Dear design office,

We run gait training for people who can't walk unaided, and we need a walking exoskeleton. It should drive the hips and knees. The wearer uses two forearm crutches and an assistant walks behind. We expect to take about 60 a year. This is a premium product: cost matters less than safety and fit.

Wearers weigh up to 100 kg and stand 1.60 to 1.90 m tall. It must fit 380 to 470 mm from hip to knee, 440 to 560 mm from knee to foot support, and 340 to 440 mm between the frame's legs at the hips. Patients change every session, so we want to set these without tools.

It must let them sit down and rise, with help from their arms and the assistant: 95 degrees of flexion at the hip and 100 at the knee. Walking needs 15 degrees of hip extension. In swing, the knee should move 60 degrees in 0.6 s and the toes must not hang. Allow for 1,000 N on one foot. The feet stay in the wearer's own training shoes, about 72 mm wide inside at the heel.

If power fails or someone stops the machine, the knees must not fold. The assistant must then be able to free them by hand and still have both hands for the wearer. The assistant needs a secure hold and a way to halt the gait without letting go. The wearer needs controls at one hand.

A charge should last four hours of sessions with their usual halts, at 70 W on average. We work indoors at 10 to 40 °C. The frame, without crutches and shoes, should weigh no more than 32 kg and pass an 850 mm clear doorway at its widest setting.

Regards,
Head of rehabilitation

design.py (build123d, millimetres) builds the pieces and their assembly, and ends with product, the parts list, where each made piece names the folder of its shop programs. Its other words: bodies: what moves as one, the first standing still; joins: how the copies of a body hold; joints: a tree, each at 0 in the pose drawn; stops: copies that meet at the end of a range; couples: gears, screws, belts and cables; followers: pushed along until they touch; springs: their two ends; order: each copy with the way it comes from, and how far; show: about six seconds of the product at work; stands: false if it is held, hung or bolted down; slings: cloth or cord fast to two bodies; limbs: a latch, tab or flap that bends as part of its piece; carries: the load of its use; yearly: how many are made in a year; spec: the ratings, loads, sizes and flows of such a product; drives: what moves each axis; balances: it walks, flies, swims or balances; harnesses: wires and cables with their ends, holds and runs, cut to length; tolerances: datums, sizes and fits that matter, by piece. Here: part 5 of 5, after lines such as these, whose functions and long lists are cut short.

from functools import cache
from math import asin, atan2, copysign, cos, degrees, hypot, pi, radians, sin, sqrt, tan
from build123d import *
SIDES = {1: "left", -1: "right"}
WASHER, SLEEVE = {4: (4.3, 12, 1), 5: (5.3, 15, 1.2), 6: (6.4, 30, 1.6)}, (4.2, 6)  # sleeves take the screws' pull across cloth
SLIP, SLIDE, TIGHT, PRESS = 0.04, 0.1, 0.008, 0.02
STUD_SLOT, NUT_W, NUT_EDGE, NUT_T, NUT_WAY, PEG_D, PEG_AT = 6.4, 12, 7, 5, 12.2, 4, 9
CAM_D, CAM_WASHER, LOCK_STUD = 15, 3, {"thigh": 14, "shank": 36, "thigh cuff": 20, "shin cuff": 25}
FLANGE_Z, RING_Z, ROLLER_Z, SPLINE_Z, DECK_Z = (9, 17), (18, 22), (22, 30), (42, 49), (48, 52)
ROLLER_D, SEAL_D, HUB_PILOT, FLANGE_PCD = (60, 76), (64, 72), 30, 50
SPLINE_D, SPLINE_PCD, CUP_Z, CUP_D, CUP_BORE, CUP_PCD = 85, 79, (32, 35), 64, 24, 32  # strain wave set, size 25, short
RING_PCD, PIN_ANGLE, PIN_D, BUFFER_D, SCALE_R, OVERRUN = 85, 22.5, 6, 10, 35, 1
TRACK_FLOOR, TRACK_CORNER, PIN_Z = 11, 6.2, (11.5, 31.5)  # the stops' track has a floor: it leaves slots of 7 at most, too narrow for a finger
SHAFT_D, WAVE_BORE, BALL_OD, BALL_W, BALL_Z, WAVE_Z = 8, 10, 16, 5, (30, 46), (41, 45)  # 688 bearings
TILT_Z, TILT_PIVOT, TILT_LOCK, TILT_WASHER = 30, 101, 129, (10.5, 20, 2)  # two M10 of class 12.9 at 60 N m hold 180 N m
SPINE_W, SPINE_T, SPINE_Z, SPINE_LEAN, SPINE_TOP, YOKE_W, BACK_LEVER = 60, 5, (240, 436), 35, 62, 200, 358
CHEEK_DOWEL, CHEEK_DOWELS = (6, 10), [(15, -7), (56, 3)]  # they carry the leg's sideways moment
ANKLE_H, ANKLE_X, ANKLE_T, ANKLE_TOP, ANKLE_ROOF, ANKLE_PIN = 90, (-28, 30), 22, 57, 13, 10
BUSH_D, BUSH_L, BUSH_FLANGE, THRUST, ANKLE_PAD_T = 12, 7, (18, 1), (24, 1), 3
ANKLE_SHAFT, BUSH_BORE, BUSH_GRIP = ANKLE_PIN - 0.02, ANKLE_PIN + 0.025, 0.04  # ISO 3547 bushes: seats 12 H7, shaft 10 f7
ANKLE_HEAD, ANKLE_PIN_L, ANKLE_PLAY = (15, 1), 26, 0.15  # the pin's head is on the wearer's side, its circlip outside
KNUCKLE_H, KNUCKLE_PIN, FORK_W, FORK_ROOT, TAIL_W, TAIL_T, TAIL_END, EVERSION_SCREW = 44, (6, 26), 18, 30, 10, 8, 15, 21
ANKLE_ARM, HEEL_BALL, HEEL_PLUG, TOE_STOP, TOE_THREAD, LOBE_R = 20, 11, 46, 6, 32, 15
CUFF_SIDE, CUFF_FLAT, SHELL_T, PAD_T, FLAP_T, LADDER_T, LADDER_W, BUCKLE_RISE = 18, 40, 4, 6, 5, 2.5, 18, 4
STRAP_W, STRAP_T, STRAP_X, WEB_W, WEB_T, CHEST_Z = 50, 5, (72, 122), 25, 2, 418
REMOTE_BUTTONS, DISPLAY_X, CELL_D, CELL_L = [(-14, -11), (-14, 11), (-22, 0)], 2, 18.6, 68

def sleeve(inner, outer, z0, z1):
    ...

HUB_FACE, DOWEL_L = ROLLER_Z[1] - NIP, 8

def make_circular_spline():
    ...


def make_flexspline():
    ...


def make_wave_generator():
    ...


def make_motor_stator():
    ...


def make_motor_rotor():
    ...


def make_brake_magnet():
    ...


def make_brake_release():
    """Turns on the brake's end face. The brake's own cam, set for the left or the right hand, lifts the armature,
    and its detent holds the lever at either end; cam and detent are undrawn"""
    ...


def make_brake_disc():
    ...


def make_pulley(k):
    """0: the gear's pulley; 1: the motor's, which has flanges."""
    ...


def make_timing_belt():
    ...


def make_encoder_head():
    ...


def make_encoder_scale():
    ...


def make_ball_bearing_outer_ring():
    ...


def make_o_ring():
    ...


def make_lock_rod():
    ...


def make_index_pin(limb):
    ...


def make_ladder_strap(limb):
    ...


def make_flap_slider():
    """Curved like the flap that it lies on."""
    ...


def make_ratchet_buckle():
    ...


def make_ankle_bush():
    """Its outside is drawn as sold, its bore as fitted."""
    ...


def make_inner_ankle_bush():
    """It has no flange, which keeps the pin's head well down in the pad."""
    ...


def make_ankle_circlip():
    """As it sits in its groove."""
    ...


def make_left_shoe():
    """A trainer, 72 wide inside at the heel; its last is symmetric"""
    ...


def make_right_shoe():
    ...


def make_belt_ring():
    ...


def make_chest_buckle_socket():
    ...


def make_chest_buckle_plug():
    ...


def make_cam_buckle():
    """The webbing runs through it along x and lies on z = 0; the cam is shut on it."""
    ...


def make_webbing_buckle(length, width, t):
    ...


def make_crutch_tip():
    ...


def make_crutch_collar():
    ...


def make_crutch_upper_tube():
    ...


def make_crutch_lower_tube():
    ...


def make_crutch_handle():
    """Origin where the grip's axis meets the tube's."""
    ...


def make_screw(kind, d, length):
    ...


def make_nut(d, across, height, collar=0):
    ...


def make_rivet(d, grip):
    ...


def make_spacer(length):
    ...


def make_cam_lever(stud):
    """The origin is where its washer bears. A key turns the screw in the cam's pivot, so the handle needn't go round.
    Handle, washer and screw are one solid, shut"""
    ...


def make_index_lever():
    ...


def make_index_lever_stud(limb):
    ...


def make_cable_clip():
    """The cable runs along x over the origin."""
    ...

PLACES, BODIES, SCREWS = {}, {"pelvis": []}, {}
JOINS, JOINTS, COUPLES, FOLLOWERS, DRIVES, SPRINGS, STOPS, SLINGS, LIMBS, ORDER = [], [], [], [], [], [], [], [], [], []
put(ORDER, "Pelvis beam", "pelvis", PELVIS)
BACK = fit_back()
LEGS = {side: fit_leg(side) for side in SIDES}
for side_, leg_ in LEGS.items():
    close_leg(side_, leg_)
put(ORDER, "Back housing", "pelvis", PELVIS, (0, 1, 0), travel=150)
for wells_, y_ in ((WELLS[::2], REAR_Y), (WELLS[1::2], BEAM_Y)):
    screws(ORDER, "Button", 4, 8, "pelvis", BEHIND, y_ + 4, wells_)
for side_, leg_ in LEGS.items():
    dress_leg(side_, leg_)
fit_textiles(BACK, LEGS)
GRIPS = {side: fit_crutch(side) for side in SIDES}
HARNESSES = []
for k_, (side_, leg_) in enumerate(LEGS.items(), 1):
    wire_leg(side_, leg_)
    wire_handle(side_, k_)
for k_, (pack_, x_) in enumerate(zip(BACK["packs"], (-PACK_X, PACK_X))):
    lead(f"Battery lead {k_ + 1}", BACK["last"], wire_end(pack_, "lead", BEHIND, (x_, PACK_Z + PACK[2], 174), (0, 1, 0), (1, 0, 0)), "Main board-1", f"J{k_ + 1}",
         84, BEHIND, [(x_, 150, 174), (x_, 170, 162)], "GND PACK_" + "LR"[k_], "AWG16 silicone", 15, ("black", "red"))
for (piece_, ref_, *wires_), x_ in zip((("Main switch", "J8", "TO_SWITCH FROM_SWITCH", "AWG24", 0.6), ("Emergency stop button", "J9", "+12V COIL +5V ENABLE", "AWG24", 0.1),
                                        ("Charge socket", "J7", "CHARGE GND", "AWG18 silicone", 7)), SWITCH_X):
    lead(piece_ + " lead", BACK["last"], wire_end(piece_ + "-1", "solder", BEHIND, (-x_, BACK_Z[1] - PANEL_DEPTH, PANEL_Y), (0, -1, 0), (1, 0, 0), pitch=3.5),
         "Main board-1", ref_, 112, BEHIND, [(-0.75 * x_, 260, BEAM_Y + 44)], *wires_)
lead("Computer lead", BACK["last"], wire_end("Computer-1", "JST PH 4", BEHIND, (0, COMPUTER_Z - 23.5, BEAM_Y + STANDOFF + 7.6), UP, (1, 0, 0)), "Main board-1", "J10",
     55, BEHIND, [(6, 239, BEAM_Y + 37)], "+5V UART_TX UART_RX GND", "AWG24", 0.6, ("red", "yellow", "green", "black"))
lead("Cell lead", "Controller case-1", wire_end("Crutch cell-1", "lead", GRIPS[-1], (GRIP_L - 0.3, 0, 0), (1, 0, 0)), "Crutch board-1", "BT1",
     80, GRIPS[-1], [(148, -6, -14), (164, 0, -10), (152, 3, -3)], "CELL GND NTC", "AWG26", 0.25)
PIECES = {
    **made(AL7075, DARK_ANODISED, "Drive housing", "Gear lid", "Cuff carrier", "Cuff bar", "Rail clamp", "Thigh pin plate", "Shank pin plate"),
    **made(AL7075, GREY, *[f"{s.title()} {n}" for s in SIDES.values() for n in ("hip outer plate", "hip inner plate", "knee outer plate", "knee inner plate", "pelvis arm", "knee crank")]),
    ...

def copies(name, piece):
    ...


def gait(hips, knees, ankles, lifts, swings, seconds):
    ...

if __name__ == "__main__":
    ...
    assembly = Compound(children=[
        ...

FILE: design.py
        *copies("Stop pin", sleeve(0, PIN_D, 0, PIN_Z[1] - PIN_Z[0])),  # Stop pin
        *copies("Lip seal", sleeve(*SEAL_D, RING_Z[0], RING_Z[1] - 0.2)),  # Lip seal
        *copies("Hub dowel", sleeve(0, PEG_D, 0, DOWEL_L)),  # Hub dowel
        *copies("Flexspline", make_flexspline()),  # Flexspline
        *copies("Circular spline", make_circular_spline()),  # Circular spline
        *copies("Wave generator", make_wave_generator()),  # Wave generator
        *copies("Ball bearing outer ring", make_ball_bearing_outer_ring()),  # Ball bearing outer ring
        *copies("Ball bearing inner ring", sleeve(SHAFT_D, 10.6, 0, BALL_W)),  # Ball bearing inner ring
        *copies("Lid O-ring", make_o_ring()),  # Lid O-ring
        *copies("Motor stator", make_motor_stator()),  # Motor stator
        *copies("Motor rotor", make_motor_rotor()),  # Motor rotor
        *copies("Gear pulley", make_pulley(0)),  # Gear pulley
        *copies("Motor pulley", make_pulley(1)),  # Motor pulley
        *copies("Timing belt", make_timing_belt()),  # Timing belt
        *copies("Stop buffer", sleeve(PIN_D - 0.2, BUFFER_D, PIN_Z[0], RING_Z[0])),  # Stop buffer
        *copies("Encoder head", make_encoder_head()),  # Encoder head
        *copies("Encoder scale", make_encoder_scale()),  # Encoder scale
        *copies("Brake magnet", make_brake_magnet()),  # Brake magnet
        *copies("Brake disc", make_brake_disc()),  # Brake disc
        *copies("Brake release", make_brake_release()),  # Brake release
        *copies("Lock nut M6", make_nut(6, 10, 5.2, 1.8)),  # Lock nut M6
        *copies("Index pin", make_index_pin("thigh")),  # Index pin
        *copies("Lock rod", make_lock_rod()),  # Lock rod
        *copies("Thigh lever", make_index_lever()),  # Thigh lever
        *copies("Thigh lever stud", make_index_lever_stud("thigh")),  # Thigh lever stud
        *copies("Thigh lever washer", sleeve(6 + SLIDE, CAM_D + 1, 0, CAM_WASHER)),  # Thigh lever washer
        *copies("Cam lever M6x30", make_cam_lever(30)),  # Cam lever M6x30
        *copies("Shank index pin", make_index_pin("shank")),  # Shank index pin
        *copies("Shank lever", make_index_lever()),  # Shank lever
        *copies("Shank lever stud", make_index_lever_stud("shank")),  # Shank lever stud
        *copies("Shank lever washer", sleeve(6 + SLIDE, CAM_D + 1, 0, CAM_WASHER)),  # Shank lever washer
        *copies("Ankle bush", make_ankle_bush()),  # Ankle bush
        *copies("Inner ankle bush", make_inner_ankle_bush()),  # Inner ankle bush
        *copies("Ankle circlip", make_ankle_circlip()),  # Ankle circlip
        *copies("Thrust washer", sleeve(ANKLE_PIN + 0.2, THRUST[0], 0, THRUST[1])),  # Thrust washer
        *copies("Heel ball", Sphere(HEEL_BALL / 2)),  # Heel ball
        *copies("Heel plug", make_screw("Set", 14, 12)),  # Heel plug
        *copies("Knuckle pin", sleeve(0, KNUCKLE_PIN[0], 0, KNUCKLE_PIN[1])),  # Knuckle pin
        *copies("Cheek dowel", sleeve(0, CHEEK_DOWEL[0], 0, CHEEK_DOWEL[1])),  # Cheek dowel
        *copies("Tilt washer", sleeve(*TILT_WASHER[:2], 0, TILT_WASHER[2])),  # Tilt washer
        *copies("Spacer M3x13", make_spacer(13)),  # Spacer M3x13
        *copies("Cable clip", make_cable_clip()),  # Cable clip
        *copies("Guide pin", sleeve(0, PEG_D, 0, 12)),  # Guide pin
        *copies("Thigh cuff lever", make_index_lever()),  # Thigh cuff lever
        *copies("Thigh cuff lever stud", make_index_lever_stud("thigh cuff")),  # Thigh cuff lever stud
        *copies("Thigh cuff lever washer", sleeve(6 + SLIDE, CAM_D + 1, 0, CAM_WASHER)),  # Thigh cuff lever washer
        *copies("Shin cuff lever", make_index_lever()),  # Shin cuff lever
        *copies("Shin cuff lever stud", make_index_lever_stud("shin cuff")),  # Shin cuff lever stud
        *copies("Shin cuff lever washer", sleeve(6 + SLIDE, CAM_D + 1, 0, CAM_WASHER)),  # Shin cuff lever washer
        *copies("Large washer M4", sleeve(*WASHER[4][:2], 0, WASHER[4][2])),  # Large washer M4
        *copies("Flap rivet", make_rivet(4, WASHER[4][2] + FLAP_T + SHELL_T)),  # Flap rivet
        *copies("Flap slider", make_flap_slider()),  # Flap slider
        *copies("Ratchet buckle", make_ratchet_buckle()),  # Ratchet buckle
        *copies("Spacer sleeve", sleeve(*SLEEVE, 0, FLAP_T)),  # Spacer sleeve
        *copies("Thigh ladder strap", make_ladder_strap("thigh")),  # Thigh ladder strap
        *copies("Strap rivet", make_rivet(4, LADDER_T + SHELL_T)),  # Strap rivet
        *copies("Shin ladder strap", make_ladder_strap("shin")),  # Shin ladder strap
        *copies("Lock nut M5", make_nut(5, 8, 4.7, 1.5)),  # Lock nut M5
        *copies("Left shoe", make_left_shoe()),  # Left shoe
        *copies("Right shoe", make_right_shoe()),  # Right shoe
        *copies("Cam lever M6x16", make_cam_lever(16)),  # Cam lever M6x16
        *copies("Belt ring", make_belt_ring()),  # Belt ring
        *copies("Cam buckle", make_cam_buckle()),  # Cam buckle
        *copies("Strap buckle", make_webbing_buckle(38, 30, 6)),  # Strap buckle
        *copies("Large washer M5", sleeve(*WASHER[5][:2], 0, WASHER[5][2])),  # Large washer M5
        *copies("Yoke rivet", make_rivet(5, WASHER[5][2] + STRAP_T + SPINE_T)),  # Yoke rivet
        *copies("Chest buckle socket", make_chest_buckle_socket()),  # Chest buckle socket
        *copies("Chest buckle plug", make_chest_buckle_plug()),  # Chest buckle plug
        *copies("Large washer M6", sleeve(*WASHER[6][:2], 0, WASHER[6][2])),  # Large washer M6
        *copies("Crutch tip", make_crutch_tip()),  # Crutch tip
        *copies("Crutch lower tube", make_crutch_lower_tube()),  # Crutch lower tube
        *copies("Crutch collar", make_crutch_collar()),  # Crutch collar
        *copies("Crutch upper tube", make_crutch_upper_tube()),  # Crutch upper tube
        *copies("Crutch handle", make_crutch_handle()),  # Crutch handle
        *copies("Crutch cell", sleeve(0, CELL_D, 0, CELL_L)),  # Crutch cell
        *copies("Button screw M3x5, thread lock", make_screw("Button", 3, 5)),  # Button screw M3x5, thread lock
        *copies("Button screw M3x6, thread lock", make_screw("Button", 3, 6)),  # Button screw M3x6, thread lock
        *copies("Button screw M3x8, thread lock", make_screw("Button", 3, 8)),  # Button screw M3x8, thread lock
        *copies("Button screw M4x10, thread lock", make_screw("Button", 4, 10)),  # Button screw M4x10, thread lock
        *copies("Button screw M4x12, thread lock", make_screw("Button", 4, 12)),  # Button screw M4x12, thread lock
        *copies("Button screw M4x8, thread lock", make_screw("Button", 4, 8)),  # Button screw M4x8, thread lock
        *copies("Button screw M5x12, thread lock", make_screw("Button", 5, 12)),  # Button screw M5x12, thread lock
        *copies("Button screw M5x25", make_screw("Button", 5, 25)),  # Button screw M5x25
        *copies("Button screw M6x10, thread lock", make_screw("Button", 6, 10)),  # Button screw M6x10, thread lock
        *copies("Button screw M6x16, thread lock", make_screw("Button", 6, 16)),  # Button screw M6x16, thread lock
        *copies("Cap screw M10x40, thread lock", make_screw("Cap", 10, 40)),  # Cap screw M10x40, thread lock
        *copies("Cap screw M3x16, thread lock", make_screw("Cap", 3, 16)),  # Cap screw M3x16, thread lock
        *copies("Cap screw M3x20, thread lock", make_screw("Cap", 3, 20)),  # Cap screw M3x20, thread lock
        *copies("Cap screw M4x12, thread lock", make_screw("Cap", 4, 12)),  # Cap screw M4x12, thread lock
        *copies("Cap screw M6x40, thread lock", make_screw("Cap", 6, 40)),  # Cap screw M6x40, thread lock
        *copies("Countersunk screw M3x10, thread lock", make_screw("Countersunk", 3, 10)),  # Countersunk screw M3x10, thread lock
        *copies("Countersunk screw M3x16, thread lock", make_screw("Countersunk", 3, 16)),  # Countersunk screw M3x16, thread lock
        *copies("Countersunk screw M3x8, thread lock", make_screw("Countersunk", 3, 8)),  # Countersunk screw M3x8, thread lock
        *copies("Countersunk screw M4x10, thread lock", make_screw("Countersunk", 4, 10)),  # Countersunk screw M4x10, thread lock
        *copies("Countersunk screw M4x20, thread lock", make_screw("Countersunk", 4, 20)),  # Countersunk screw M4x20, thread lock
        *copies("Countersunk screw M4x8, thread lock", make_screw("Countersunk", 4, 8)),  # Countersunk screw M4x8, thread lock
        *copies("Countersunk screw M5x16, thread lock", make_screw("Countersunk", 5, 16)),  # Countersunk screw M5x16, thread lock
        *copies("Countersunk screw M5x20, thread lock", make_screw("Countersunk", 5, 20)),  # Countersunk screw M5x20, thread lock
        *copies("Set screw M10x30, thread lock", make_screw("Set", 10, 30)),  # Set screw M10x30, thread lock
        *copies("Set screw M3x8, thread lock", make_screw("Set", 3, 8)),  # Set screw M3x8, thread lock
        *copies("Set screw M6x8, thread lock", make_screw("Set", 6, 8)),  # Set screw M6x8, thread lock
        *copies("Tapping screw 2.9x13", make_screw("Tapping", 2.9, 13)),  # Tapping screw 2.9x13
        *copies("Tapping screw 2.9x9.5", make_screw("Tapping", 2.9, 9.5)),  # Tapping screw 2.9x9.5
    ])

product = {
    "name": "Lower limb walking exoskeleton",
    "yearly": 60,
    "pieces": PIECES,
    "bodies": BODIES,
    "joins": JOINS,
    "joints": JOINTS,
    "stops": STOPS,
    "couples": COUPLES,
    "followers": FOLLOWERS,
    "drives": DRIVES,
    "springs": SPRINGS,
    "slings": SLINGS,
    "limbs": LIMBS,
    "harnesses": HARNESSES,
    "order": ORDER,
    # The gear's and the bearing's seats are bored in two set-ups, so their alignment is inspected.
    "tolerances": {"Drive housing": {"general": "ISO 2768-mK", "datums": [[SPLINE_PCD / 2, 0, SPLINE_Z[0]], [SPLINE_D / 2, 0, sum(SPLINE_Z) / 2]],
                                     "features": [{"at": [SPLINE_D / 2, 0, sum(SPLINE_Z) / 2], "size": "H7", "ra": 0.8},
                                                  {"at": [ROLLER_D[1] / 2, 0, sum(ROLLER_Z) / 2], "size": "H7", "position": 0.03, "ra": 0.8}]},
                   "Ankle block": {"features": [{"at": [BUSH_D / 2, 0, side * (ANKLE_T - BUSH_L) / 2], "size": "H7"} for side in SIDES]},
                   "Ankle pin": {"features": [{"at": [ANKLE_SHAFT / 2, 0, ANKLE_PIN_L / 2], "size": [-0.008, 0.007], "ra": 0.4}]},  # 10 f7
                   "together": [[f"{s.title()} knee crank", "Shank channel"] for s in SIDES.values()]},
    "balances": True,
    "stands": False,  # it is strapped to its wearer and steadied by an assistant
    "carries": [{"on": ["Foot liner-1"], "newtons": 1000}],
    "show": [gait((2, 32), (20, 24), (15, -6), (30, 15), (0.4, 0.3), 1), gait((-12, 14), (38, 24), (15, 10), (20, 25), (0.9, 0.7), 1),
             gait((43, 9), (81, 21), (12, 12), (0, 40), (1, 1), 1.2), gait((32, 2), (24, 20), (-6, 15), (0, 60), (0.7, 0.6), 1),
             gait((14, -12), (24, 38), (10, 15), (5, 30), (0.3, 0.1), 1), gait((9, 43), (21, 81), (12, 12), (0, 0), (0, 0), 1.2)],
    "spec": {"grams": 25000 + 2 * 615 + 120 + 2 * 300, "volts": 25.55, "watts": 70, "run_hours": 4, "celsius": [10, 40]},
}
